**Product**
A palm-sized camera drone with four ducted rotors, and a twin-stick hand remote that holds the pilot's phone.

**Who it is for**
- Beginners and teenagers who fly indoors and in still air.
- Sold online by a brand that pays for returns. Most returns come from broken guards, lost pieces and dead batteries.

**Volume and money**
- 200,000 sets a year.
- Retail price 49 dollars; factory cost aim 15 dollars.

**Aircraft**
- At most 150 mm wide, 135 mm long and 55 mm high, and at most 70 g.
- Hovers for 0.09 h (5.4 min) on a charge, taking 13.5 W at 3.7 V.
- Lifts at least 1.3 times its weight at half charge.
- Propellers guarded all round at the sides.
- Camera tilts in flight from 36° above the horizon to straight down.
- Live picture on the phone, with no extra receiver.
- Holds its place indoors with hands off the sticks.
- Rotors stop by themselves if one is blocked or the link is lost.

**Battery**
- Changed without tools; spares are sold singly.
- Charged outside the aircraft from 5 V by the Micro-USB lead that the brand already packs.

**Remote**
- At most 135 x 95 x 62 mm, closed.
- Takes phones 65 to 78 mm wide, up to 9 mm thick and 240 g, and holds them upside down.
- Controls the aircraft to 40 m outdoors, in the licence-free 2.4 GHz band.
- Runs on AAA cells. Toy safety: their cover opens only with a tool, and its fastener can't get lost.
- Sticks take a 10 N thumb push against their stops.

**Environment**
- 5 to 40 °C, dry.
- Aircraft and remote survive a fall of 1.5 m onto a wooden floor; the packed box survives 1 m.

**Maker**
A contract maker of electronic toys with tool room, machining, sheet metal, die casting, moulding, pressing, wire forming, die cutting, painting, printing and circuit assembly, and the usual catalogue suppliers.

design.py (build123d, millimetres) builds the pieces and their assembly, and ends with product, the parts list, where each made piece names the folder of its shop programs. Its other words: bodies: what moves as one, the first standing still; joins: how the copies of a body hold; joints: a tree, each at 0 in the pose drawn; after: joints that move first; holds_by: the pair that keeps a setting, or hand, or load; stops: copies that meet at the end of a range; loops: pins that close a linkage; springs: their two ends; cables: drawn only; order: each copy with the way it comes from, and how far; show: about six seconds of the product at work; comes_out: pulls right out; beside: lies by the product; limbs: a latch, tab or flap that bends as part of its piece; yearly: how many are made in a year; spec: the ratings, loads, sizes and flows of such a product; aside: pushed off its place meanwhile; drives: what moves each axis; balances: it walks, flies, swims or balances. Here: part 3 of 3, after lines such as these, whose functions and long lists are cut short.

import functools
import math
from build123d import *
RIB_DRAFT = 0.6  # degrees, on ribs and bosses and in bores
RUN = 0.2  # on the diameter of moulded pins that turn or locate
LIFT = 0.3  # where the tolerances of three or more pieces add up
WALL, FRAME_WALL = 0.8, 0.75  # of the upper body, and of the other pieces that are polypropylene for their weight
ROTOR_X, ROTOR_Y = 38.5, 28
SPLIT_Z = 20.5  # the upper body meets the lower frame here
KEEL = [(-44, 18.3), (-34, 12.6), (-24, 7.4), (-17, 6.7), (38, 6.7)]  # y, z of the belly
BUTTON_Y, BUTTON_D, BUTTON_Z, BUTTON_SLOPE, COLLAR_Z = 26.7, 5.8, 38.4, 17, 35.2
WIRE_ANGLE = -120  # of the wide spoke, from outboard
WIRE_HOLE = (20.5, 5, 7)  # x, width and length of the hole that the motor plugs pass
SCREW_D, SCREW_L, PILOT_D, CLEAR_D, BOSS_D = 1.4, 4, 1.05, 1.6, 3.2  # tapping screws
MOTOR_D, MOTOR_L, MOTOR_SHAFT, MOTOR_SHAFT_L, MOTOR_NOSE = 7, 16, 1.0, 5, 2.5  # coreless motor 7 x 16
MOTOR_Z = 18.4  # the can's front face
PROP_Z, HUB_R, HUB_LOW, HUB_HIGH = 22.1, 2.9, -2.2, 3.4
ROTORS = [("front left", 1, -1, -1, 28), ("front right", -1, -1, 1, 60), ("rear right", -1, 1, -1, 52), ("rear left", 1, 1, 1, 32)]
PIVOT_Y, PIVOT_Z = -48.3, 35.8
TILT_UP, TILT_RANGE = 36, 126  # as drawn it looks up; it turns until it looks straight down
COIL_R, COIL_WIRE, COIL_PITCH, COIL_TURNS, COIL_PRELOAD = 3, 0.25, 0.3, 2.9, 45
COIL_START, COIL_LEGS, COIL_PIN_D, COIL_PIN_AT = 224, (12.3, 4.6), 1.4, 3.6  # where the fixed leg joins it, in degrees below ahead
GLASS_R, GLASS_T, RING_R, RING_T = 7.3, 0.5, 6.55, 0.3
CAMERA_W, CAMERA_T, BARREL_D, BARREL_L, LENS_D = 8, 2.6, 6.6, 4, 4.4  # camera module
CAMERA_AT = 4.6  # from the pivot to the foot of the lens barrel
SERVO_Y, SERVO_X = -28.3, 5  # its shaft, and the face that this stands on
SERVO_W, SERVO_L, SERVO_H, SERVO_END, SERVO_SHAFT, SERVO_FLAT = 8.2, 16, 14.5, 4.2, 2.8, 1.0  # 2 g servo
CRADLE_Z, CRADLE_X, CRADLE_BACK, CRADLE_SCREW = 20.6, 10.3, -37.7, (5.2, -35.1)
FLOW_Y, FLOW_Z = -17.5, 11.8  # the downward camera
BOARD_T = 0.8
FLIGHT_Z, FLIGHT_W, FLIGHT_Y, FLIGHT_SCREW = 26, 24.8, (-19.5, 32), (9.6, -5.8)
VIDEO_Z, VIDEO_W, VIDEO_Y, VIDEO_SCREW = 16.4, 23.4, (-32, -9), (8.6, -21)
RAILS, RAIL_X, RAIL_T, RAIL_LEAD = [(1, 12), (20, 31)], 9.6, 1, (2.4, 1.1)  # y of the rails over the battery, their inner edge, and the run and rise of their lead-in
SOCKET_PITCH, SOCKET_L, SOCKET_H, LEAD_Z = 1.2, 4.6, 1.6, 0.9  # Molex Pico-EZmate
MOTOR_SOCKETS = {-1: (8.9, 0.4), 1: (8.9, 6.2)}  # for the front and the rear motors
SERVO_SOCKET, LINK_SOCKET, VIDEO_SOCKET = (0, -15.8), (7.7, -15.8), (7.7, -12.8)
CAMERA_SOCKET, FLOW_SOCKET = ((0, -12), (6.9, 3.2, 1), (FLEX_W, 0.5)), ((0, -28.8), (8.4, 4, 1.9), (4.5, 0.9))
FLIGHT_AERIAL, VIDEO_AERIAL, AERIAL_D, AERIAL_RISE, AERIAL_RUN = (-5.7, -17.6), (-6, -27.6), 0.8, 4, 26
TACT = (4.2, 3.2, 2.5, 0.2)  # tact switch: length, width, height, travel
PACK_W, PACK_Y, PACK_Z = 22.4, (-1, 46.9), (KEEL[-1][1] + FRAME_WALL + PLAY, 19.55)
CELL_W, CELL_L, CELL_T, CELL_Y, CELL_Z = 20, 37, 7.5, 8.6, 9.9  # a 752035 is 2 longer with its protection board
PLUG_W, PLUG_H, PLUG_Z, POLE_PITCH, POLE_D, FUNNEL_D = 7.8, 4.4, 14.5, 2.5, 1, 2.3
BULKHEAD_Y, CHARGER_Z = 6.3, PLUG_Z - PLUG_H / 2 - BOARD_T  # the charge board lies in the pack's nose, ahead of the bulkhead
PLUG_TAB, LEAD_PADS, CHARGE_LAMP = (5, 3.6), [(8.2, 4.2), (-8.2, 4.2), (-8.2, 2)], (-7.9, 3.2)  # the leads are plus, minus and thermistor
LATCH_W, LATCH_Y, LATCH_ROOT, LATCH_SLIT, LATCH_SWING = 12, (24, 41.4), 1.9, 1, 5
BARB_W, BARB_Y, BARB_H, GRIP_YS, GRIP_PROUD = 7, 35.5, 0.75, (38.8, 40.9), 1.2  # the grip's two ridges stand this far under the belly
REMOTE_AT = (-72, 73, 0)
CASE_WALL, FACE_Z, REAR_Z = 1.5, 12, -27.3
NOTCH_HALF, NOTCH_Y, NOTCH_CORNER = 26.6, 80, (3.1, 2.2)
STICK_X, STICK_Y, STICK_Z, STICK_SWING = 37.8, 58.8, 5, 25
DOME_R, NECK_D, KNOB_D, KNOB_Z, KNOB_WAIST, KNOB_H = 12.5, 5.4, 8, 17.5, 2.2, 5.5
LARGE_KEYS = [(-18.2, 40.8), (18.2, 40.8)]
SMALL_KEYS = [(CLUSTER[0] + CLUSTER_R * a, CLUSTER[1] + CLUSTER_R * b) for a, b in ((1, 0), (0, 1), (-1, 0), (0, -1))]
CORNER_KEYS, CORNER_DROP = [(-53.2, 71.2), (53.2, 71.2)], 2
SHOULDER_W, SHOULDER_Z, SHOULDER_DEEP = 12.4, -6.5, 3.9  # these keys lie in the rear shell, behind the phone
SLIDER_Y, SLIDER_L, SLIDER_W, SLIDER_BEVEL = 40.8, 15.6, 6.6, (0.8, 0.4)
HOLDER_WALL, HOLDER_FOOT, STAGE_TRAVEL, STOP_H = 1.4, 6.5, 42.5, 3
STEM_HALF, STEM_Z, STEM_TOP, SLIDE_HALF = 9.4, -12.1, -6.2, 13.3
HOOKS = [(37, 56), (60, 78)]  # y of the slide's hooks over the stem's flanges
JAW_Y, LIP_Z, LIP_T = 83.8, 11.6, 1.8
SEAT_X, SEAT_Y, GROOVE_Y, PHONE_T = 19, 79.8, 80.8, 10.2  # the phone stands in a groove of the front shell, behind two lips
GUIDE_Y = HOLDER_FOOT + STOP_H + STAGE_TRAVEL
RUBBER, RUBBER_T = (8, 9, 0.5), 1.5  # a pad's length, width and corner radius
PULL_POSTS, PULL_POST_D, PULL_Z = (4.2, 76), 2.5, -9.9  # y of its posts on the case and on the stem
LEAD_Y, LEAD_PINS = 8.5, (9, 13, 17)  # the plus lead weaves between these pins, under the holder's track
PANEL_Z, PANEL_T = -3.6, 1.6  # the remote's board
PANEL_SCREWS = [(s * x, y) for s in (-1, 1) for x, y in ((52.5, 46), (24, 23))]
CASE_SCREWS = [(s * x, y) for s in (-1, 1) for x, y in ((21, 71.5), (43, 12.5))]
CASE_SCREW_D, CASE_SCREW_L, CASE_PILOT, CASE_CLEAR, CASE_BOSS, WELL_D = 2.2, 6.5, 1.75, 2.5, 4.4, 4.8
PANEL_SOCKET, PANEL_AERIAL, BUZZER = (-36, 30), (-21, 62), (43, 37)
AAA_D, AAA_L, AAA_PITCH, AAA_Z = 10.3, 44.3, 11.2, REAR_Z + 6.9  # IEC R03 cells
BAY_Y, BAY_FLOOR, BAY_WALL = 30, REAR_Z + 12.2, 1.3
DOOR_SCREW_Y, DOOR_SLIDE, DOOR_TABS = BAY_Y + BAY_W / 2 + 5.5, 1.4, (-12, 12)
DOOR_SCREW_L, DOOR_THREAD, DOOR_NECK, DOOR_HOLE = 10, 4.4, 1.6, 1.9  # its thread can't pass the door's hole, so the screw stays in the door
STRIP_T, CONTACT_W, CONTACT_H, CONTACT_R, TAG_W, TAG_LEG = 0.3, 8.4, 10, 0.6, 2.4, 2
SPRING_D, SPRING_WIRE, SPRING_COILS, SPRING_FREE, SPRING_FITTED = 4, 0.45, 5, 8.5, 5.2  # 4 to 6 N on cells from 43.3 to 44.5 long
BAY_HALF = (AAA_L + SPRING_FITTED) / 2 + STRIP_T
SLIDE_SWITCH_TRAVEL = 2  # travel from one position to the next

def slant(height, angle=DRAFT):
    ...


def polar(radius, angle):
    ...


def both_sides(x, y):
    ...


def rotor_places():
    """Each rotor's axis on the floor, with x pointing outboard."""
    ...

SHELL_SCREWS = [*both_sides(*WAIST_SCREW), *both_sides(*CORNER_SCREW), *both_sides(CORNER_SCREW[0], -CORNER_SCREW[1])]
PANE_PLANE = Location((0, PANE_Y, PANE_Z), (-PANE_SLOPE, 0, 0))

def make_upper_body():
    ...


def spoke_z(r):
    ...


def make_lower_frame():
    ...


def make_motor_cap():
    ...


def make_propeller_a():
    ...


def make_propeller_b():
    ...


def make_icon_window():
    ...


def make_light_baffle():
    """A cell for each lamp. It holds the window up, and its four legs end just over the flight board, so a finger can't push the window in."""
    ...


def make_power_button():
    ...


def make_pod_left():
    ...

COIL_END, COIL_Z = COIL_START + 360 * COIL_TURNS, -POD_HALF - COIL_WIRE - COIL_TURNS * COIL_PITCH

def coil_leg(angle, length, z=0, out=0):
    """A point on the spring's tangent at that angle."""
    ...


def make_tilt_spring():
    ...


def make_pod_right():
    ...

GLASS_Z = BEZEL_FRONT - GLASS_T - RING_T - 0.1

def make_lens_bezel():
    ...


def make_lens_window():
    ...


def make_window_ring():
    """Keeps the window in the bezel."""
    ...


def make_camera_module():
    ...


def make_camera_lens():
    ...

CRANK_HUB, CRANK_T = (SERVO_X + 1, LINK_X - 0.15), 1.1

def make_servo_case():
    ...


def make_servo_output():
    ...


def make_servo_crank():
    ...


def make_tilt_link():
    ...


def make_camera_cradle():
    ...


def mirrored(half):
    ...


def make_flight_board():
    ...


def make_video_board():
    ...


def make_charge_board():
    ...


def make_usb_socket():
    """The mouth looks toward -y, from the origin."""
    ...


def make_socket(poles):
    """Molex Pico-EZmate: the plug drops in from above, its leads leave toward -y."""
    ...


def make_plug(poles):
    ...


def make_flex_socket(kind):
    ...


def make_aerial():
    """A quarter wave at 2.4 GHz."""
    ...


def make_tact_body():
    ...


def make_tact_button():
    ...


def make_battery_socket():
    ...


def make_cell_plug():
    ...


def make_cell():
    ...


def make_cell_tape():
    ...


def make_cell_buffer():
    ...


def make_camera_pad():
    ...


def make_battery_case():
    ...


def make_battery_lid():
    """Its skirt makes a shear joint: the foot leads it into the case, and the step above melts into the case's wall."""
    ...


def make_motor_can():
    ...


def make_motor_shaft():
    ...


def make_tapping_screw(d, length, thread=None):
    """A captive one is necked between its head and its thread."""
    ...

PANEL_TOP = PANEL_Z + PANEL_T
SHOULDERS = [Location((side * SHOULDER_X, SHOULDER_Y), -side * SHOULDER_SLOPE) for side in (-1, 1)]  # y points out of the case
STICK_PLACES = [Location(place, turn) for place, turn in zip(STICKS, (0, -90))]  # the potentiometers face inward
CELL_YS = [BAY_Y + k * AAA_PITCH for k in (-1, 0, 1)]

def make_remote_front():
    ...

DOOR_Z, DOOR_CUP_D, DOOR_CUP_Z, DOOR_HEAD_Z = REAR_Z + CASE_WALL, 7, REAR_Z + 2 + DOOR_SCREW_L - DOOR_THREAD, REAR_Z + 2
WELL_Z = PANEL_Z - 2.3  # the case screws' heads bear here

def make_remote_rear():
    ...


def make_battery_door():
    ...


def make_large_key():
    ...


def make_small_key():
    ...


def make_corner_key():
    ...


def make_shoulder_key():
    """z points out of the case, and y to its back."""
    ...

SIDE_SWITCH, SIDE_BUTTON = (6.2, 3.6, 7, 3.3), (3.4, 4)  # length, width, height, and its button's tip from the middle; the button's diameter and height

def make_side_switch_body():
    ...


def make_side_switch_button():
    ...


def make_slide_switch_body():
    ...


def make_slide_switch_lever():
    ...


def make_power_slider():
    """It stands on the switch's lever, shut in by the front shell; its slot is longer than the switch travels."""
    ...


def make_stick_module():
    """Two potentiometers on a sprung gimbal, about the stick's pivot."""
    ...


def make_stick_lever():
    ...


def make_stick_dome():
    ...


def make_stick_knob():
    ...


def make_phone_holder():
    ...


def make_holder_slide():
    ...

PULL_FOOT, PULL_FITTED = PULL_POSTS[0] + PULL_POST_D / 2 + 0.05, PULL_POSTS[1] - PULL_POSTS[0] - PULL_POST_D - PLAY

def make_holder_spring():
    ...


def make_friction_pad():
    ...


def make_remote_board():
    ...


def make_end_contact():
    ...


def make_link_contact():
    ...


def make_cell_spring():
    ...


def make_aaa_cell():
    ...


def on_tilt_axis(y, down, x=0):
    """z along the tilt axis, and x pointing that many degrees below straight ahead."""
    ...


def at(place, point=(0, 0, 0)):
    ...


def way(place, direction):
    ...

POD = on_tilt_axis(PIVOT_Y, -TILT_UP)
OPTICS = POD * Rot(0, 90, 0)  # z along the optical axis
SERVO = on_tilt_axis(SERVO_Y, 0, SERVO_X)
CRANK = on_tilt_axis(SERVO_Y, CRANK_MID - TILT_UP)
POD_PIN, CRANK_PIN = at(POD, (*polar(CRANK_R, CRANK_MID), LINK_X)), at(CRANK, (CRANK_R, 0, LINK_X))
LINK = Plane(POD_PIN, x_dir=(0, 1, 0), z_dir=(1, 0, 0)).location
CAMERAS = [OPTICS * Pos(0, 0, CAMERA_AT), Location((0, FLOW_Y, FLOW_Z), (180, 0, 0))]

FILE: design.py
MOTORS = [Pos(side * ROTOR_X, end * ROTOR_Y, MOTOR_Z) for _, side, end, *_ in ROTORS]
PROPS = {hand: [Location((side * ROTOR_X, end * ROTOR_Y, PROP_Z), angle) for _, side, end, h, angle in ROTORS if h == hand] for hand in (-1, 1)}
FLIGHT_TOP, VIDEO_TOP = FLIGHT_Z + BOARD_T, VIDEO_Z + BOARD_T
OVER = Rot(0, 180, 0)  # on a board's underside
REMOTE = Location(REMOTE_AT, (90, 0, 0))  # it stands on its lower edge
TWO_POLE = [*[Location((side * MOTOR_SOCKETS[end][0], MOTOR_SOCKETS[end][1], FLIGHT_TOP), 90 * side) for _, side, end, *_ in ROTORS], REMOTE * Pos(*PANEL_SOCKET, PANEL_Z) * OVER]
THREE_POLE = Pos(*SERVO_SOCKET, FLIGHT_TOP)
FOUR_POLE = [Pos(*LINK_SOCKET, FLIGHT_TOP), Pos(*VIDEO_SOCKET, VIDEO_TOP)]
USB = Location((0, PACK_Y[0] + RUN, CHARGER_Z)) * OVER
COIL = on_tilt_axis(PIVOT_Y, 0)
AERIALS = [Pos(*FLIGHT_AERIAL, FLIGHT_TOP), Pos(*VIDEO_AERIAL, VIDEO_Z) * OVER, REMOTE * Location((*PANEL_AERIAL, PANEL_TOP), -90)]
FACE_KEYS = [*LARGE_KEYS, *SMALL_KEYS, *CORNER_KEYS]
TACTS = [Pos(0, BUTTON_Y, FLIGHT_TOP), *[REMOTE * Pos(*place, PANEL_TOP) for place in FACE_KEYS]]
SIDE_SWITCHES = [REMOTE * place * Pos(0, -SHOULDER_DEEP - SIDE_SWITCH[3], PANEL_Z) * OVER for place in SHOULDERS]
GIMBALS = [REMOTE * place * Pos(0, 0, STICK_Z) for place in STICK_PLACES]
CELL_SPRINGS = [REMOTE * Location((side * (BAY_HALF - STRIP_T), y, AAA_Z), (0, -90 * side, 0)) for y, side in zip(CELL_YS, (-1, 1, -1))]  # at the minus ends
RUBBERS = [REMOTE * Location((x, y, PHONE_T / 2), (90, 0, 0)) for y in (SEAT_Y + RUBBER_T - 0.05, JAW_Y + slant(SEAT_X, RIB_DRAFT)) for x in (-SEAT_X, SEAT_X)]  # under the phone, and in the jaw
PULL = REMOTE * Location((0, PULL_FOOT, PULL_Z), (-90, 0, 0))
AIRCRAFT_SCREWS = [*[Pos(x, y, VIDEO_TOP) for x, y in both_sides(*VIDEO_SCREW)], *[Pos(x, y, CRADLE_Z + FRAME_WALL) for x, y in both_sides(*CRADLE_SCREW)],
                   *[Pos(x, y, FLIGHT_TOP) for x, y in both_sides(*FLIGHT_SCREW)], *[Pos(x, y, SPLIT_Z - FRAME_WALL) * OVER for x, y in SHELL_SCREWS], CRANK * Pos(0, 0, CRANK_HUB[1])]
REMOTE_SCREWS = [REMOTE * Pos(*place, z) * OVER for places, z in ((PANEL_SCREWS, PANEL_Z), (CASE_SCREWS, WELL_Z)) for place in places]


def contact_place(side, y):
    return REMOTE * Plane((side * BAY_HALF, y, BAY_FLOOR), x_dir=(0, 0, -1), z_dir=(-side, 0, 0)).location


# ---------------------------------------------------------------- Cables

def arc(centre, a, b, radius, start, end, count=4):
    """Points on a circle in the plane of the unit vectors a and b."""
    return [Vector(centre) + Vector(a) * u + Vector(b) * v for u, v in (polar(radius, start + (end - start) * k / count) for k in range(count + 1))]


def cable(d, finish, points, place=Location(), body="frame"):
    return {"d": d, "finish": finish, "through": [[body, at(place, tuple(Vector(p)))] for p in points]}


def motor_lead(side, end, lane, finish):
    """Out of the brush cap, up the cup's slit, under the wide spoke, through the deck and into its plug."""
    out, beside, up = Vector(*polar(1, WIRE_ANGLE)), Vector(*polar(1, WIRE_ANGLE + 90)), Vector(0, 0, 1)
    axis = Vector(ROTOR_X, ROTOR_Y) + beside * 0.33 * lane
    under = lambda r: axis + out * r + up * (spoke_z(r) - 0.3)
    x, y = MOTOR_SOCKETS[end]
    plug = Vector(x + SOCKET_L / 2, end * y - 0.6 * lane, FLIGHT_TOP + LEAD_Z)
    hole = Vector(WIRE_HOLE[0], 1.7 - 0.4 * lane, SPLIT_Z + 0.6)
    points = [*arc(axis + out * 2.1 + up * (MOTOR_Z - MOTOR_L + 0.4), out, up, 2.1, 180, 360), axis + out * 4.2 + up * 5.6, axis + out * 4.2 + up * 8.6, axis + out * 4.75 + up * 10.5, under(6.6), under(9), under(16), under(22.5), under(25),
              Vector(23.4, 3.3 - 0.4 * lane, 18.7), hole, (hole + plug) / 2 + Vector(2.4, -0.2 * (plug.Y - hole.Y), 0.7), plug + Vector(3, -0.15 * (plug.Y - hole.Y), -0.3), plug]
    return cable(0.7, finish, [(side * p.X, end * p.Y, p.Z) for p in points])

def cables():
    y_axis, z_axis = (0, 1, 0), (0, 0, 1)
    colours = {-1: ("blue plastic", "red plastic"), 1: ("white plastic", "black plastic")}  # red and white are plus
    motors = [motor_lead(side, end, lane, finish) for _, side, end, hand, _ in ROTORS for lane, finish in zip((1, -1), colours[hand])]
    servo_back, servo_plug = SERVO_Y + SERVO_W / 2, SERVO_SOCKET[1] - SOCKET_L / 2
    z, fold = FLIGHT_TOP + LEAD_Z, 1.6  # the servo's leads and those between the boards have a loop to plug them in by
    servo = [cable(0.5, finish, [(x, servo_back, z + 4 * fold), *arc((x, servo_plug + 4, z + 3 * fold), y_axis, z_axis, fold, 90, -90), *arc((x, servo_plug - 1.5, z + fold), y_axis, z_axis, fold, 90, 270), (x, servo_plug, z)])
             for x, finish in zip((-SOCKET_PITCH, 0, SOCKET_PITCH), ("black plastic", "red plastic", "white plastic"))]
    low, bow = VIDEO_TOP + LEAD_Z, FLIGHT_Y[0] - 2.3
    link = [cable(0.5, finish, [(x, VIDEO_SOCKET[1] - SOCKET_L / 2, low), *arc((x, bow + 5, low + 5), y_axis, z_axis, 5, 270, 180), *arc((x, bow + 2.5, z - 2.5), y_axis, z_axis, 2.5, 180, 90, 2), (x, LINK_SOCKET[1] - SOCKET_L / 2, z)])
            for x, finish in zip((LINK_SOCKET[0] + (k - 1.5) * SOCKET_PITCH for k in range(4)), ("red plastic", "black plastic", "yellow plastic", "green plastic"))]
    # The front camera's flex lead drops through the cradle and runs back under it. It is longest as drawn, and slackens as the pod turns down
    (mouth, low), (flow_mouth, flow_z) = ((place[1] - size[1] / 2, VIDEO_TOP + lead[1]) for place, size, lead in (CAMERA_SOCKET, FLOW_SOCKET))
    down, under = CRADLE_BACK + 2.4, CRADLE_Z - 0.7
    front = cable(0.2, "orange plastic", [(0, CRADLE_BACK - 1.5, PIVOT_Z + 0.6), *arc((0, down - 1.6, PIVOT_Z - 1), y_axis, z_axis, 1.6, 90, 0, 2), (0, down, 30), (0, down, 25), *arc((0, down + 1.5, under + 1.5), y_axis, z_axis, 1.5, 180, 270, 2),
                                          (0, SERVO_Y, under), (0, SERVO_Y + 6, under), (0, mouth - 4.5, under - 0.6), (0, mouth - 1.2, low + 0.1), (0, mouth, low)])
    front["through"].insert(0, ["camera pod", at(POD, (CAMERA_AT - CAMERA_T, 0, 0))])
    back = FLOW_Z + CAMERA_T - 0.2
    flow = cable(0.2, "orange plastic", [(0, FLOW_Y - CAMERA_W / 2, back), (0, FLOW_SOCKET[0][1] + 2, back), *arc((0, VIDEO_Y[0] + 0.5, (flow_z + back) / 2), y_axis, z_axis, (flow_z - back) / 2, 270, 90), (0, flow_mouth, flow_z)])
    (x, y), tag, z, floor = PANEL_SOCKET, BAY_FLOOR + BAY_WALL + STRIP_T, PANEL_Z - LEAD_Z, REAR_Z + CASE_WALL + 0.5
    y -= SOCKET_L / 2
    weave = [(pin_x, LEAD_Y - 0.4 * (-1) ** k, floor) for k, pin_x in enumerate(LEAD_PINS)]
    plus = cable(0.8, "red plastic", [(BAY_HALF - 1.5, CELL_YS[0], tag), (BAY_HALF - 1.5, CELL_YS[0] - 4, tag + 1), (BAY_HALF - 1, LEAD_Y + 1, tag), (BAY_HALF - 1, LEAD_Y, floor + 4), (LEAD_PINS[-1] + 3.5, LEAD_Y, floor + 0.3),
                                      *mirrored(weave[::-1]), (-LEAD_PINS[-1] - 5, LEAD_Y, floor), (-BAY_HALF - 5, LEAD_Y, floor + 3), (x + 2, LEAD_Y + 3, tag), (x + 0.6, y - 9, z - 2), (x + 0.6, y - 4, z), (x + 0.6, y, z)], REMOTE)
    minus = cable(0.8, "black plastic", [(1.5 - BAY_HALF, CELL_YS[2], tag), (-BAY_HALF - 1, CELL_YS[2], tag + 1.5), (-31, CELL_YS[2], z - 4), (x - 4, CELL_YS[2] - 2, z - 1.5), (x - 8.6, y + 5, z - 0.3), *arc((x - 4.6, y - 2, z), (1, 0, 0), y_axis, 4, 180, 360), (x - 0.6, y, z)], REMOTE)
    pads = CHARGER_Z + BOARD_T
    pack = [cable(d, finish, [(x, CELL_Y, pads + rise), (x, BULKHEAD_Y, pads + rise), *arc((x, pad_y + 2, pads + rise - 2), y_axis, z_axis, 2, 120, 180, 2), (x, pad_y, pads)], body="battery")
            for (x, pad_y), (d, rise, finish) in zip(LEAD_PADS, ((1, 2.6, "red plastic"), (1, 2.6, "black plastic"), (0.5, 4.2, "white plastic")))]
    return [*pack, *motors, *servo, *link, front, flow, plus, minus]


if __name__ == "__main__":
    can, shaft, cap, prop_a, prop_b = make_motor_can(), make_motor_shaft(), make_motor_cap(), make_propeller_a(), make_propeller_b()
    camera, lens, aerial = make_camera_module(), make_camera_lens(), make_aerial()
    socket_2, plug_2, socket_4, plug_4 = make_socket(2), make_plug(2), make_socket(4), make_plug(4)
    tact, tact_button, side_switch, side_button = make_tact_body(), make_tact_button(), make_side_switch_body(), make_side_switch_button()
    large_key, small_key, corner_key, shoulder_key = make_large_key(), make_small_key(), make_corner_key(), make_shoulder_key()
    module, lever, dome, knob = make_stick_module(), make_stick_lever(), make_stick_dome(), make_stick_knob()
    end_contact, link_contact, spring, aaa, rubber = make_end_contact(), make_link_contact(), make_cell_spring(), make_aaa_cell(), make_friction_pad()
    screw, case_screw = make_tapping_screw(SCREW_D, SCREW_L), make_tapping_screw(CASE_SCREW_D, CASE_SCREW_L)
    assembly = Compound(children=[
        Location() * make_lower_frame(),  # Lower frame-1
        Location() * make_upper_body(),  # Upper body-1
        PANE_PLANE * make_icon_window(),  # Icon window-1
        Location() * make_light_baffle(),  # Light baffle-1
        Pos(0, BUTTON_Y) * make_power_button(),  # Power button-1
        *[place * can for place in MOTORS],  # Motor can
        *[place * shaft for place in MOTORS],  # Motor shaft
        *[place * cap for place in rotor_places()],  # Motor cap
        *[place * prop_a for place in PROPS[-1]],  # Propeller A
        *[place * prop_b for place in PROPS[1]],  # Propeller B
        Location() * make_camera_cradle(),  # Camera cradle-1
        POD * make_pod_left(),  # Pod left-1
        POD * make_pod_right(),  # Pod right-1
        OPTICS * make_lens_bezel(),  # Lens bezel-1
        OPTICS * Pos(0, 0, GLASS_Z) * make_lens_window(),  # Lens window-1
        OPTICS * Pos(0, 0, GLASS_Z + GLASS_T) * make_window_ring(),  # Window ring-1
        CAMERAS[0] * camera,  # Camera module-1
        CAMERAS[0] * lens,  # Camera lens-1
        CAMERAS[1] * camera,  # Flow camera-1
        CAMERAS[1] * lens,  # Flow lens-1
        Pos(0, FLOW_Y, FLOW_Z + CAMERA_T) * make_camera_pad(),  # Camera pad-1
        SERVO * make_servo_case(),  # Servo case-1
        CRANK * Pos(0, 0, SERVO_X) * make_servo_output(),  # Servo output-1
        CRANK * make_servo_crank(),  # Servo crank-1
        LINK * make_tilt_link(),  # Tilt link-1
        COIL * make_tilt_spring(),  # Tilt spring-1
        Pos(0, 0, FLIGHT_Z) * make_flight_board(),  # Flight board-1
        Pos(0, 0, VIDEO_Z) * make_video_board(),  # Video board-1
        *[place * socket_2 for place in TWO_POLE],  # Socket 2 pole
        *[place * plug_2 for place in TWO_POLE],  # Plug 2 pole
        THREE_POLE * make_socket(3),  # Socket 3 pole-1
        THREE_POLE * make_plug(3),  # Plug 3 pole-1
        *[place * socket_4 for place in FOUR_POLE],  # Socket 4 pole
        *[place * plug_4 for place in FOUR_POLE],  # Plug 4 pole
        Pos(*CAMERA_SOCKET[0], VIDEO_TOP) * make_flex_socket(CAMERA_SOCKET),  # Camera socket-1
        Pos(*FLOW_SOCKET[0], VIDEO_TOP) * make_flex_socket(FLOW_SOCKET),  # Flex socket-1
        *[place * aerial for place in AERIALS],  # Aerial
        *[place * tact for place in TACTS],  # Tact switch
        *[place * tact_button for place in TACTS],  # Tact button
        Location() * make_battery_socket(),  # Battery socket-1
        Location() * make_battery_case(),  # Battery case-1
        Location() * make_battery_lid(),  # Battery lid-1
        Location() * make_cell(),  # Pouch cell-1
        Location() * make_cell_plug(),  # Cell plug-1
        Pos(0, CELL_Y + CELL_L / 2, CELL_Z + CELL_T) * make_cell_tape(),  # Cell tape-1
        Location((0, CELL_Y, CELL_Z + CELL_T / 2), (90, 0, 0)) * make_cell_buffer(),  # Cell buffer-1
        Pos(0, 0, CHARGER_Z) * make_charge_board(),  # Charge board-1
        USB * make_usb_socket(),  # USB socket-1
        *[place * screw for place in AIRCRAFT_SCREWS],  # Frame screw
        REMOTE * make_remote_front(),  # Remote front-1
        REMOTE * make_remote_rear(),  # Remote rear-1
        REMOTE * make_battery_door(),  # Battery door-1
        REMOTE * make_phone_holder(),  # Phone holder-1
        REMOTE * make_holder_slide(),  # Holder slide-1
        PULL * make_holder_spring(),  # Holder spring-1
        *[place * rubber for place in RUBBERS],  # Friction pad
        REMOTE * Pos(0, 0, PANEL_Z) * make_remote_board(),  # Remote board-1
        *[REMOTE * Pos(*place) * large_key for place in LARGE_KEYS],  # Large key
        *[REMOTE * Pos(*place) * small_key for place in SMALL_KEYS],  # Small key
        *[REMOTE * Pos(*place) * corner_key for place in CORNER_KEYS],  # Corner key
        *[REMOTE * place * Location((0, 0, SHOULDER_Z), (-90, 0, 0)) * shoulder_key for place in SHOULDERS],  # Shoulder key
        *[place * side_switch for place in SIDE_SWITCHES],  # Side switch
        *[place * side_button for place in SIDE_SWITCHES],  # Side button
        REMOTE * Pos(0, SLIDER_Y, PANEL_TOP) * make_slide_switch_body(),  # Slide switch-1
        REMOTE * Pos(0, SLIDER_Y, PANEL_TOP) * make_slide_switch_lever(),  # Switch lever-1
        REMOTE * Pos(-SLIDE_SWITCH_TRAVEL / 2, SLIDER_Y) * make_power_slider(),  # Power slider-1
        *[place * module for place in GIMBALS],  # Stick module
        *[place * lever for place in GIMBALS],  # Stick lever
        *[place * dome for place in GIMBALS],  # Stick dome
        *[place * Pos(0, 0, KNOB_Z) * knob for place in GIMBALS],  # Stick knob
        *[contact_place(side, y) * end_contact for side, y in ((1, CELL_YS[0]), (-1, CELL_YS[2]))],  # End contact
        *[contact_place(side, BAY_Y + side * AAA_PITCH / 2) * link_contact for side in (-1, 1)],  # Link contact
        *[place * spring for place in CELL_SPRINGS],  # Cell spring
        *[place * Pos(0, 0, SPRING_FITTED) * aaa for place in CELL_SPRINGS],  # AAA cell
        *[place * case_screw for place in REMOTE_SCREWS],  # Case screw
        REMOTE * Pos(0, DOOR_SCREW_Y, DOOR_HEAD_Z) * OVER * make_tapping_screw(CASE_SCREW_D, DOOR_SCREW_L, DOOR_THREAD),  # Door screw-1
    ])


# ---------------------------------------------------------------- Product

def made(name, material, finish, **more):
    return {name: {"folder": name.lower().replace(" ", "_"), "material": material, "finish": finish, **more}}


def bought(name, unit, material, finish, grams):
    return {name: {"bought": unit, "material": material, "finish": finish, "grams": grams}}


def copies(name, *numbers):
    return [f"{name}-{n}" for n in numbers]


def put(names, direction=None, travel=20):
    return {"put": names, "from": direction, "travel": travel} if direction else {"put": names}


SHELL, CASE_GREY, BLACK, KEY_GREY = "#d9dadb plastic", "#a3a39f plastic", "#161616 plastic", "#3a3a3a plastic"
MOTOR = "coreless motor 7 x 16, shaft 1, 3.7 V, 55000 rpm, 1.7 A"
SERVO_UNIT = "servo 2 g, 3.7 V, plastic gears 200:1, potentiometer, 0.02 N m, 180 deg"
CAMERA = "camera module 8 x 8, 480p, 2.8 V, 8-bit parallel, on a 17-pole flex lead 56 long"
FLOW_CAMERA = "optical flow camera module 8 x 8, 2.8 V, serial, on an 8-pole flex lead 20 long"
CELL = "lithium polymer pouch cell 752035, 3.7 V, 400 mAh, 45 C, 50 mOhm with its protection board, thermistor and three leads"
TACT_UNIT, SIDE_UNIT = "tactile switch 4.2 x 3.2 x 2.5, surface mount, 1.6 N", "tactile switch 6 x 6, side push, surface mount, 1.6 N"
SLIDE_UNIT, STICK_UNIT = "slide switch SPDT, 8.6 x 4.4, 2 mm travel, lever 4", "joystick module 13 x 13, two 10k potentiometers, spring centred, lever 4, 30 deg"
UP, DOWN, LEFT, RIGHT, AFT = [0, 0, 1], [0, 0, -1], [1, 0, 0], [-1, 0, 0], [0, 1, 0]
FACE, BEHIND, AHEAD = way(REMOTE, UP), way(REMOTE, DOWN), way(OPTICS, UP)
ROTOR_PROPS = ["Propeller A-1", "Propeller B-1", "Propeller A-2", "Propeller B-2"]
KEY_CAPS = [*copies("Large key", 1, 2), *copies("Small key", 1, 2, 3, 4), *copies("Corner key", 1, 2)]
KEY_NAMES = ["take-off key", "return key", "trim right key", "trim forward key", "trim left key", "trim back key", "photo key", "stop key"]
SHOULDER_NAMES, STICK_NAMES = ["camera up key", "camera down key"], ["left stick", "right stick"]
SPRING_PLATES = ["Link contact-1", "Link contact-2", "End contact-2"]
ROTOR_TORQUE, ROTOR_PEAK, ROTOR_RPM = 0.0007, 0.0011, 34000  # N m in hover and at full throttle, where a rotor lifts about 24 g
# copy of the cap, joint, its switch's two parts, its place, the way it is pressed, the shell that it stops on
BUTTONS = [("Power button-1", "power button", "Tact switch-1", "Tact button-1", at(TACTS[0]), DOWN, "Upper body-1"),
           *[(cap_, name, f"Tact switch-{k + 2}", f"Tact button-{k + 2}", at(TACTS[k + 1]), BEHIND, "Remote front-1") for k, (cap_, name) in enumerate(zip(KEY_CAPS, KEY_NAMES))],
           *[(f"Shoulder key-{k + 1}", name, f"Side switch-{k + 1}", f"Side button-{k + 1}", at(REMOTE * SHOULDERS[k], (0, 0, SHOULDER_Z)), way(SIDE_SWITCHES[k], (0, -1, 0)), "Remote rear-1") for k, name in enumerate(SHOULDER_NAMES)]]

product = {
    "name": "L28 ducted camera quadcopter with remote",
    "yearly": 200000,
    "pieces": {
        **made("Lower frame", "PP", SHELL), **made("Upper body", "PP", SHELL), **made("Motor cap", "PP", SHELL), **made("Power button", "ABS", SHELL),
        **made("Icon window", "PC", "#1c1c1e plastic"), **made("Light baffle", "PP", BLACK),
        **made("Propeller A", "PP", "#2b2b2d plastic"), **made("Propeller B", "PP", "#2b2b2d plastic"),
        **made("Camera cradle", "PP", BLACK), **made("Pod left", "ABS", BLACK), **made("Pod right", "ABS", BLACK), **made("Lens bezel", "ABS", BLACK),
        **made("Lens window", "PC", "clear"), **made("Window ring", "aluminium 5052-H32", "aluminium"),
        **made("Servo crank", "acetal (POM)", "white plastic"), **made("Tilt link", "acetal (POM)", BLACK), **made("Tilt spring", "stainless spring steel 301", "steel", flexible=True),
        **made("Flight board", "FR4", "green plastic"), **made("Video board", "FR4", "blue plastic"), **made("Remote board", "FR4", "green plastic"), **made("Charge board", "FR4", "green plastic"),
        **made("Battery case", "PP", SHELL), **made("Battery lid", "PP", SHELL), **made("Cell tape", "foam", "white plastic"), **made("Cell buffer", "foam", "white plastic"), **made("Camera pad", "foam", "black plastic"),
        **made("Remote front", "ABS", CASE_GREY), **made("Remote rear", "ABS", CASE_GREY), **made("Battery door", "ABS", CASE_GREY), **made("Phone holder", "ABS", CASE_GREY),
        **made("Holder slide", "ABS", CASE_GREY), **made("Holder spring", "spring steel", "nickel"), **made("Friction pad", "rubber EPDM", "black rubber"),
        **made("Large key", "ABS", KEY_GREY), **made("Small key", "ABS", KEY_GREY), **made("Corner key", "ABS", KEY_GREY), **made("Shoulder key", "ABS", BLACK),
        **made("Power slider", "ABS", "#262626 plastic"), **made("Stick dome", "ABS", BLACK), **made("Stick knob", "ABS", KEY_GREY),
        **made("End contact", "steel DC01", "nickel", set=True), **made("Link contact", "steel DC01", "nickel", set=True), **made("Cell spring", "spring steel", "nickel"),
        **bought("Motor can", MOTOR, "steel, nickel plated", "nickel", 2.5), **bought("Motor shaft", MOTOR, "stainless steel", "steel", 0.15),
        **bought("Camera module", CAMERA, "pc", "black plastic", 0.35), **bought("Camera lens", CAMERA, "glass", "#27405e plastic", 0.02),
        **bought("Flow camera", FLOW_CAMERA, "pc", "black plastic", 0.3), **bought("Flow lens", FLOW_CAMERA, "glass", "#27405e plastic", 0.02),
        **bought("Servo case", SERVO_UNIT, "pc", "black plastic", 1.9), **bought("Servo output", SERVO_UNIT, "pom", "white plastic", 0.1),
        **bought("Pouch cell", CELL, "foil pouch, lithium polymer", "silver foil", 10), **bought("Cell plug", "battery plug, 2 poles at 2.5 mm, keyed, 9 A, surface mount", "pa6", "white plastic", 0.4),
        **bought("USB socket", "USB Micro-B receptacle, surface mount, 5 V", "stainless steel", "steel", 0.2),
        **bought("Battery socket", "battery connector, 2 pins at 2.5 mm, 9 A, right angle, with ears, for a board", "pa6", "black plastic", 0.5),
        **{name: entry for poles in (2, 3, 4) for part in ("Socket", "Plug") for name, entry in bought(
            f"{part} {poles} pole", f"Molex Pico-EZmate {part.lower()}, {poles} poles at 1.2 mm, keyed, 2.5 A", "pa6", "black plastic" if part == "Socket" else "white plastic", 0.015 * poles).items()},
        **bought("Flex socket", "flex lead connector, 8 poles at 0.5 mm", "pa6", "white plastic", 0.08), **bought("Camera socket", "flex lead connector Hirose FH26, 17 poles at 0.3 mm", "pa6", "white plastic", 0.04),
        **bought("Aerial", "wire aerial 2.4 GHz, 31 mm", "copper wire in pvc", "black plastic", 0.05),
        **bought("Tact switch", TACT_UNIT, "pa6", "steel", 0.06), **bought("Tact button", TACT_UNIT, "pom", "black plastic", 0.01),
        **bought("Side switch", SIDE_UNIT, "pa6", "steel", 0.35), **bought("Side button", SIDE_UNIT, "pom", "black plastic", 0.04),
        **bought("Slide switch", SLIDE_UNIT, "zinc steel", "zinc steel", 0.37), **bought("Switch lever", SLIDE_UNIT, "pom", "black plastic", 0.04),
        **bought("Stick module", STICK_UNIT, "zinc steel", "zinc steel", 3.2), **bought("Stick lever", STICK_UNIT, "pom", "black plastic", 0.3),
        "AAA cell": {"bought": "CELL AAA", "grams": 11.3},
        "Frame screw": {"bought": f"TAPPING {SCREW_D}x{SCREW_L}"}, "Case screw": {"bought": f"TAPPING {CASE_SCREW_D}x{CASE_SCREW_L}"},
        "Door screw": {"bought": f"captive tapping screw {CASE_SCREW_D} x {DOOR_SCREW_L}, pan head, necked to {DOOR_NECK}", "material": "steel", "finish": "zinc steel", "grams": 0.3,
                       "threads": [{"male": True, "d": CASE_SCREW_D, "pitch": -0.8, "from": [0, 0, DOOR_THREAD - DOOR_SCREW_L], "to": [0, 0, -DOOR_SCREW_L]}]},
    },
    "bodies": {
        "frame": ["Lower frame-1"],
        "battery": ["Battery case-1", "Battery lid-1", "Pouch cell-1", "Cell plug-1", "Cell tape-1", "Cell buffer-1", "Charge board-1", "USB socket-1"],
        **{f"{name} rotor": [f"Motor shaft-{k + 1}", ROTOR_PROPS[k]] for k, (name, *_) in enumerate(ROTORS)},
        "camera pod": ["Pod left-1", "Pod right-1", "Lens bezel-1", "Lens window-1", "Window ring-1", "Camera module-1", "Camera lens-1"],
        "servo crank": ["Servo output-1", "Servo crank-1", "Frame screw-13"],
        "tilt link": ["Tilt link-1"],
        **{name: [cap_, button] for cap_, name, _, button, *_ in BUTTONS},
        **{name: [f"Stick lever-{k + 1}", f"Stick dome-{k + 1}", f"Stick knob-{k + 1}"] for k, name in enumerate(STICK_NAMES)},
        "power slider": ["Switch lever-1", "Power slider-1"],
        "holder slide": ["Holder slide-1"],
        "phone holder": ["Phone holder-1", *copies("Friction pad", 3, 4)],
    },
    "joins": [
        ["Light baffle-1", "Upper body-1", "press"],
        *[join for n in (1, 2, 3, 4) for join in ([f"Motor can-{n}", "Lower frame-1", "press"], [f"Motor cap-{n}", "Lower frame-1", "snap"], [ROTOR_PROPS[n - 1], f"Motor shaft-{n}", "press"])],
        ["Pod left-1", "Pod right-1", "glue"], ["Lens bezel-1", "Pod left-1", "glue"], ["Camera module-1", "Lens bezel-1", "glue"], ["Window ring-1", "Lens bezel-1", "glue"],
        # These are self-adhesive
        ["Camera pad-1", "Flow camera-1", "glue"], ["Cell tape-1", "Pouch cell-1", "glue"], ["Cell buffer-1", "Pouch cell-1", "glue"],
        *[[f"Friction pad-{n}", "Remote front-1" if n < 3 else "Phone holder-1", "glue"] for n in (1, 2, 3, 4)],
        ["Servo case-1", "Camera cradle-1", "press"],
        *[[part, "Flight board-1", "solder"] for part in (*copies("Socket 2 pole", 1, 2, 3, 4), "Socket 3 pole-1", "Socket 4 pole-1", "Aerial-1", "Tact switch-1", "Battery socket-1")],
        *[[part, "Video board-1", "solder"] for part in ("Socket 4 pole-2", "Camera socket-1", "Flex socket-1", "Aerial-2")],
        *[[part, "Charge board-1", "solder"] for part in ("Cell plug-1", "USB socket-1")],
        *[[part, "Remote board-1", "solder"] for part in ("Socket 2 pole-5", "Aerial-3", *copies("Tact switch", *range(2, 10)), *copies("Side switch", 1, 2), "Slide switch-1", *copies("Stick module", 1, 2))],
        *[[f"Plug {poles} pole-{n + 1}", f"Socket {poles} pole-{n + 1}", "press"] for poles, count in ((2, 5), (3, 1), (4, 2)) for n in range(count)],  # a friction lock
        ["Battery lid-1", "Battery case-1", "weld"],  # ultrasonic
        *[join for n in (1, 2) for join in ([f"Stick dome-{n}", f"Stick lever-{n}", "press"], [f"Stick knob-{n}", f"Stick dome-{n}", "glue"])],
        *[[plate, "Remote rear-1", "stake"] for plate in (*copies("End contact", 1, 2), *copies("Link contact", 1, 2))],
        *[[f"Cell spring-{k + 1}", plate, "solder"] for k, plate in enumerate(SPRING_PLATES)],
    ],
    "joints": [
        *[{"name": f"{name} rotor", "type": "hinge", "on": "frame", "moves": f"{name} rotor", "at": at(MOTORS[k]), "axis": [0, 0, hand]} for k, (name, _, _, hand, _) in enumerate(ROTORS)],
        {"name": "camera tilt", "type": "hinge", "on": "frame", "moves": "servo crank", "at": at(SERVO), "axis": LEFT, "range": [0, TILT_RANGE]},
        {"name": "link pin", "type": "hinge", "on": "servo crank", "moves": "tilt link", "at": CRANK_PIN, "axis": LEFT},
        {"name": "pod pivot", "type": "hinge", "on": "frame", "moves": "camera pod", "at": at(POD), "axis": LEFT},
        {"name": "battery", "type": "slide", "on": "frame", "moves": "battery", "at": [0, RAILS[1][1], PLUG_Z], "axis": AFT, "range": [0, KEEL[-1][0] - PACK_Y[0]], "comes_out": True,
         "after": {"battery latch": LATCH_SWING}, "holds_by": ["Battery case-1", "Lower frame-1"]},
        # A key only rests on its switch's button, which stays down when the key lifts to its flange
        *[{"name": name, "type": "slide", "on": "frame", "moves": name, "at": place, "axis": axis, "range": [-LIFT, TACT[3]], "holds_by": [switch, button]} for _, name, switch, button, place, axis, _ in BUTTONS],
        *[{"name": name, "type": "ball", "on": "frame", "moves": name, "at": at(GIMBALS[k]), "axis": FACE, "holds_by": [f"Stick module-{k + 1}", f"Stick lever-{k + 1}"],
           "range": [-STICK_SWING, STICK_SWING]} for k, name in enumerate(STICK_NAMES)],
        {"name": "power slider", "type": "slide", "on": "frame", "moves": "power slider", "at": at(REMOTE, (0, SLIDER_Y, 3)), "axis": LEFT, "range": [0, SLIDE_SWITCH_TRAVEL], "holds_by": ["Slide switch-1", "Switch lever-1"]},
        *[{"name": name, "type": "slide", "on": on, "moves": name, "at": at(REMOTE, (0, y, STEM_Z)), "axis": UP, "range": [0, STAGE_TRAVEL]}
          for name, on, y in (("holder slide", "frame", (GUIDE_Y + NOTCH_Y) / 2), ("phone holder", "holder slide", HOOKS[0][1]))],
    ],
    "limbs": [{"name": "battery latch", "of": "Battery case-1", "box": [[-(LATCH_W + LATCH_SLIT) / 2, LATCH_Y[0], KEEL[-1][1] - GRIP_PROUD - 0.5], [(LATCH_W + LATCH_SLIT) / 2, LATCH_Y[1] + LATCH_SLIT / 2, CELL_Z]],
               "at": [0, LATCH_Y[0], PACK_Z[0] + LATCH_ROOT / 2], "axis": LEFT, "range": [0, LATCH_SWING]}],
    "loops": [{"between": ["tilt link", "camera pod"], "at": POD_PIN, "axis": LEFT}],  # a parallelogram: the pod turns as the servo does
    "stops": [
        *[stop for cap_, name, switch, button, *_, shell in BUTTONS for stop in ({"joint": name, "at": -LIFT, "between": [cap_, shell]}, {"joint": name, "at": TACT[3], "between": [button, switch]})],
        *[{"joint": "power slider", "at": end, "between": ["Switch lever-1", "Slide switch-1"]} for end in (0, SLIDE_SWITCH_TRAVEL)],
        {"joint": "battery", "at": 0, "between": ["Battery case-1", "Lower frame-1"]},
        *[{"joint": name, "at": end, "between": pair} for name, pair in (("holder slide", ["Holder slide-1", "Remote rear-1"]), ("phone holder", ["Phone holder-1", "Holder slide-1"])) for end in (0, STAGE_TRAVEL)],
    ],
    "springs": [
        {"copy": "Holder spring-1", "from": ["frame", at(PULL)], "to": ["phone holder", at(PULL, (0, 0, PULL_FITTED))]},
        {"copy": "Tilt spring-1", "from": ["frame", at(COIL, coil_leg(COIL_START, -COIL_LEGS[0], COIL_Z))], "to": ["camera pod", at(COIL, coil_leg(COIL_END, COIL_LEGS[1], COIL_Z + COIL_TURNS * COIL_PITCH))]},
    ],
    "drives": [
        *[{"joint": f"{name} rotor", "by": [f"Motor can-{k + 1}", f"Motor shaft-{k + 1}"], "rated": ROTOR_TORQUE, "peak": ROTOR_PEAK, "speed": 6 * ROTOR_RPM, "brake": False} for k, (name, *_) in enumerate(ROTORS)],
        {"joint": "camera tilt", "by": ["Servo case-1", "Servo output-1"], "rated": 0.007, "peak": 0.02, "speed": 90, "brake": False},
    ],
    "balances": True,
    "beside": ["Remote front-1"],
    # Rails. VBAT 3.7 V from the pouch cell through its protection, the charge board's copper, the keyed plug and the battery socket: 3.6 A in hover, 7.5 A at the peak (cell 18 A, socket 9 A).
    #   With 0.06 ohm in cell, protection and plug, full throttle pulls a half-full cell down to 3.4 V, and a spent one to 3.2 V; the flight board holds the throttle back at 3.15 V.
    #   Flight board: 3.0 V, 60 mA, from its regulator U2, for processor, inertial sensor, barometer and radio, which all work down to 2.2 V; VAUX, 3.7 V, 0.6 A, from its switch Q5, which the power button turns on.
    #   Video board: from VAUX 3.3 V, 250 mA, by a step-down converter that can stay fully on, so 3.07 V at the least for a processor that needs 3.0; from that 2.8 V, 35 mA, for the cameras.
    #   Charge board, in the battery: 5 V from its USB socket charges the cell at 0.27 A to 4.2 V, while the thermistor on the third lead allows; the socket is covered while the battery is in the aircraft.
    #   Remote: 4.5 V, 45 mA, from three AAA cells through the contacts, two leads, plug 5, a 200 mA resetting fuse and the slide switch; 3.0 V from its regulator.
    # Motors: 1.05 A each in hover and 1.7 A at full throttle, switched low side by Q1 to Q4 (20 A) with flywheel diodes and a shunt each; two leads each to 2-pole plugs 1 to 4 (2.5 A). They have no brakes or encoders.
    # Tilt servo: VAUX, 0.25 A stalled, and a pulse from the processor, by three leads to the 3-pole plug; its potentiometer is inside it.
    # Cameras: a flex lead and a control bus each to the video board, which takes VAUX and a serial line from the flight board by four leads.
    # Stop: the remote's stop key, a lost link, a stalled rotor (2.5 A for 0.2 s) or the power button drops all four gates, which resistors hold low; pulling the battery isolates.
    "cables": cables(),
    "order": [
        put(["Lower frame-1"]),
        *[put([f"Motor can-{n}", f"Motor shaft-{n}"], UP, 25) for n in (1, 2, 3, 4)],
        put(copies("Motor cap", 1, 2, 3, 4), UP),
        # The downward camera's lead is latched into its socket before the cradle covers that
        put(["Flow camera-1", "Flow lens-1"], UP, 25), put(["Camera pad-1"], UP),
        {"group": "video", "steps": [put(["Video board-1"]), put(["Socket 4 pole-2", "Camera socket-1", "Flex socket-1"], UP), put(["Aerial-2"], DOWN)]},
        put(["@video"], UP), put(copies("Frame screw", 1, 2), UP),
        # The front camera's lead is threaded through the cradle on the bench; its socket lies behind the cradle, open from above until the flight board comes
        {"group": "optics", "steps": [put(["Lens bezel-1"]), put(["Camera module-1", "Camera lens-1"], way(OPTICS, DOWN)), put(["Lens window-1"], AHEAD), put(["Window ring-1"], AHEAD)]},
        {"group": "servo", "steps": [put(["Servo case-1", "Servo output-1"]), put(["Servo crank-1"], LEFT), put(["Frame screw-13"], LEFT)]},
        {"group": "gimbal", "steps": [put(["Pod right-1"]), put(["@optics"], LEFT), put(["Pod left-1"], LEFT), put(["Tilt spring-1"], RIGHT), put(["Tilt link-1"], LEFT), put(["@servo"], RIGHT, 25)]},
        {"group": "cradle", "steps": [put(["Camera cradle-1"]), put(["@gimbal"], UP, 30)]},
        put(["@cradle"], UP, 30), put(copies("Frame screw", 3, 4), UP, 30), put(["Plug 4 pole-2"], UP),
        {"group": "flight", "steps": [put(["Flight board-1"]), put([*copies("Socket 2 pole", 1, 2, 3, 4), "Socket 3 pole-1", "Socket 4 pole-1"], UP), put(["Tact switch-1", "Tact button-1"], UP), put(["Aerial-1"], UP),
                                      put(["Battery socket-1"], DOWN)]},
        put(["@flight"], UP, 35), put(copies("Frame screw", 5, 6), UP), put([*copies("Plug 2 pole", 1, 2, 3, 4), "Plug 3 pole-1", "Plug 4 pole-1"], UP),
        {"group": "top", "steps": [put(["Upper body-1"]), put(["Icon window-1"], DOWN, 30), put(["Light baffle-1"], DOWN, 30), put(["Power button-1"], DOWN, 25)]},
        put(["@top"], UP, 35), put(copies("Frame screw", *range(7, 13)), DOWN, 25),
        put(ROTOR_PROPS, UP),  # with the can backed up through the hole in its cup
        {"group": "charger", "steps": [put(["Charge board-1"]), put(["Cell plug-1"], UP), put(["USB socket-1"], DOWN)]},
        {"group": "cell", "steps": [put(["Pouch cell-1"]), put(["Cell tape-1"], UP), put(["Cell buffer-1"], [0, -1, 0])]},
        {"group": "battery", "steps": [put(["Battery case-1"]), put(["@charger"], UP), put(["@cell"], UP), put(["Battery lid-1"], UP)]},
        put(["@battery"], AFT, 56),
        {"group": "panel", "steps": [
            put(["Remote board-1"]), *[put([f"Tact switch-{n}", f"Tact button-{n}"], FACE) for n in range(2, 10)], *[put([f"Side switch-{n}", f"Side button-{n}"], BEHIND) for n in (1, 2)],
            put(["Slide switch-1", "Switch lever-1"], FACE), *[put([f"Stick module-{n}", f"Stick lever-{n}"], FACE) for n in (1, 2)], put(["Aerial-3"], FACE), put(["Socket 2 pole-5"], BEHIND),
            put([*copies("Stick dome", 1, 2), "Power slider-1"], FACE)]},
        *[{"group": f"contact {k + 1}", "steps": [put([plate]), put([f"Cell spring-{k + 1}"], way(CELL_SPRINGS[k], UP))]} for k, plate in enumerate(SPRING_PLATES)],
        {"group": "holder", "steps": [put(["Phone holder-1"]), put(copies("Friction pad", 3, 4), DOWN), put(["Holder spring-1"], BEHIND), put(["Holder slide-1"], BEHIND)]},

        {"group": "face", "steps": [put(["Remote front-1"]), put(copies("Friction pad", 1, 2), UP), put(KEY_CAPS, BEHIND, 25), put(["@panel"], BEHIND, 40), put(copies("Case screw", 1, 2, 3, 4), BEHIND), put(["Plug 2 pole-5"], BEHIND)]},
        {"group": "remote", "steps": [
            put(["Remote rear-1"]), put(["End contact-1"], BEHIND), *[put([f"@contact {n}"], BEHIND) for n in (1, 2, 3)], put(["@holder"], FACE, 30), put(copies("Shoulder key", 1, 2), FACE),
            {**put(["@face"], FACE, 30), "aside": {copy: [0, 0, 6] for copy in ("Phone holder-1", *copies("Friction pad", 3, 4))}},  # with the jaw held open
            put(copies("Case screw", 5, 6, 7, 8), BEHIND, 30), put(copies("Stick knob", 1, 2), FACE),
            put(copies("AAA cell", 1, 2, 3), BEHIND), {"put": ["Battery door-1"], "path": [way(REMOTE, (0, DOOR_SLIDE, 0)), way(REMOTE, (0, 0, -10))]}, put(["Door screw-1"], BEHIND)]},
        put(["@remote"], UP, 90),
    ],
    "show": [
        {"move": {"power button": TACT[3], "power slider": SLIDE_SWITCH_TRAVEL}, "seconds": 0.3},
        {"light": True, "seconds": 0.2},
        {"move": {"power button": 0, "camera tilt": TILT_UP, "left stick.tilt": STICK_SWING, **{f"{name} rotor": 720 for name, *_ in ROTORS}}, "seconds": 1.2},
        {"move": {"camera tilt": TILT_RANGE, "left stick.tilt": 0, "right stick.lean": STICK_SWING, "camera down key": TACT[3], **{f"{name} rotor": 3240 for name, *_ in ROTORS}}, "seconds": 2.2, "steady": True},
        {"move": {"camera tilt": 0, "right stick.lean": 0, "camera down key": 0, **{f"{name} rotor": 5760 for name, *_ in ROTORS}}, "seconds": 2.2, "steady": True},
    ],
    # This aircraft weighs 60 g; with the cell's sag its rotors lift about 97 g on a full cell and 86 g on a half-full one. Volts, watts and hours are the aircraft's, in hover
    "spec": {"grams": 58 + 135, "volts": 3.7, "watts": 13.5, "run_hours": 0.09,
             "work": [{"drive": "camera tilt", "by": "motor", "out": "pod pivot", "travel": TILT_RANGE, "newtons": 2, "rated": 7}]},
}
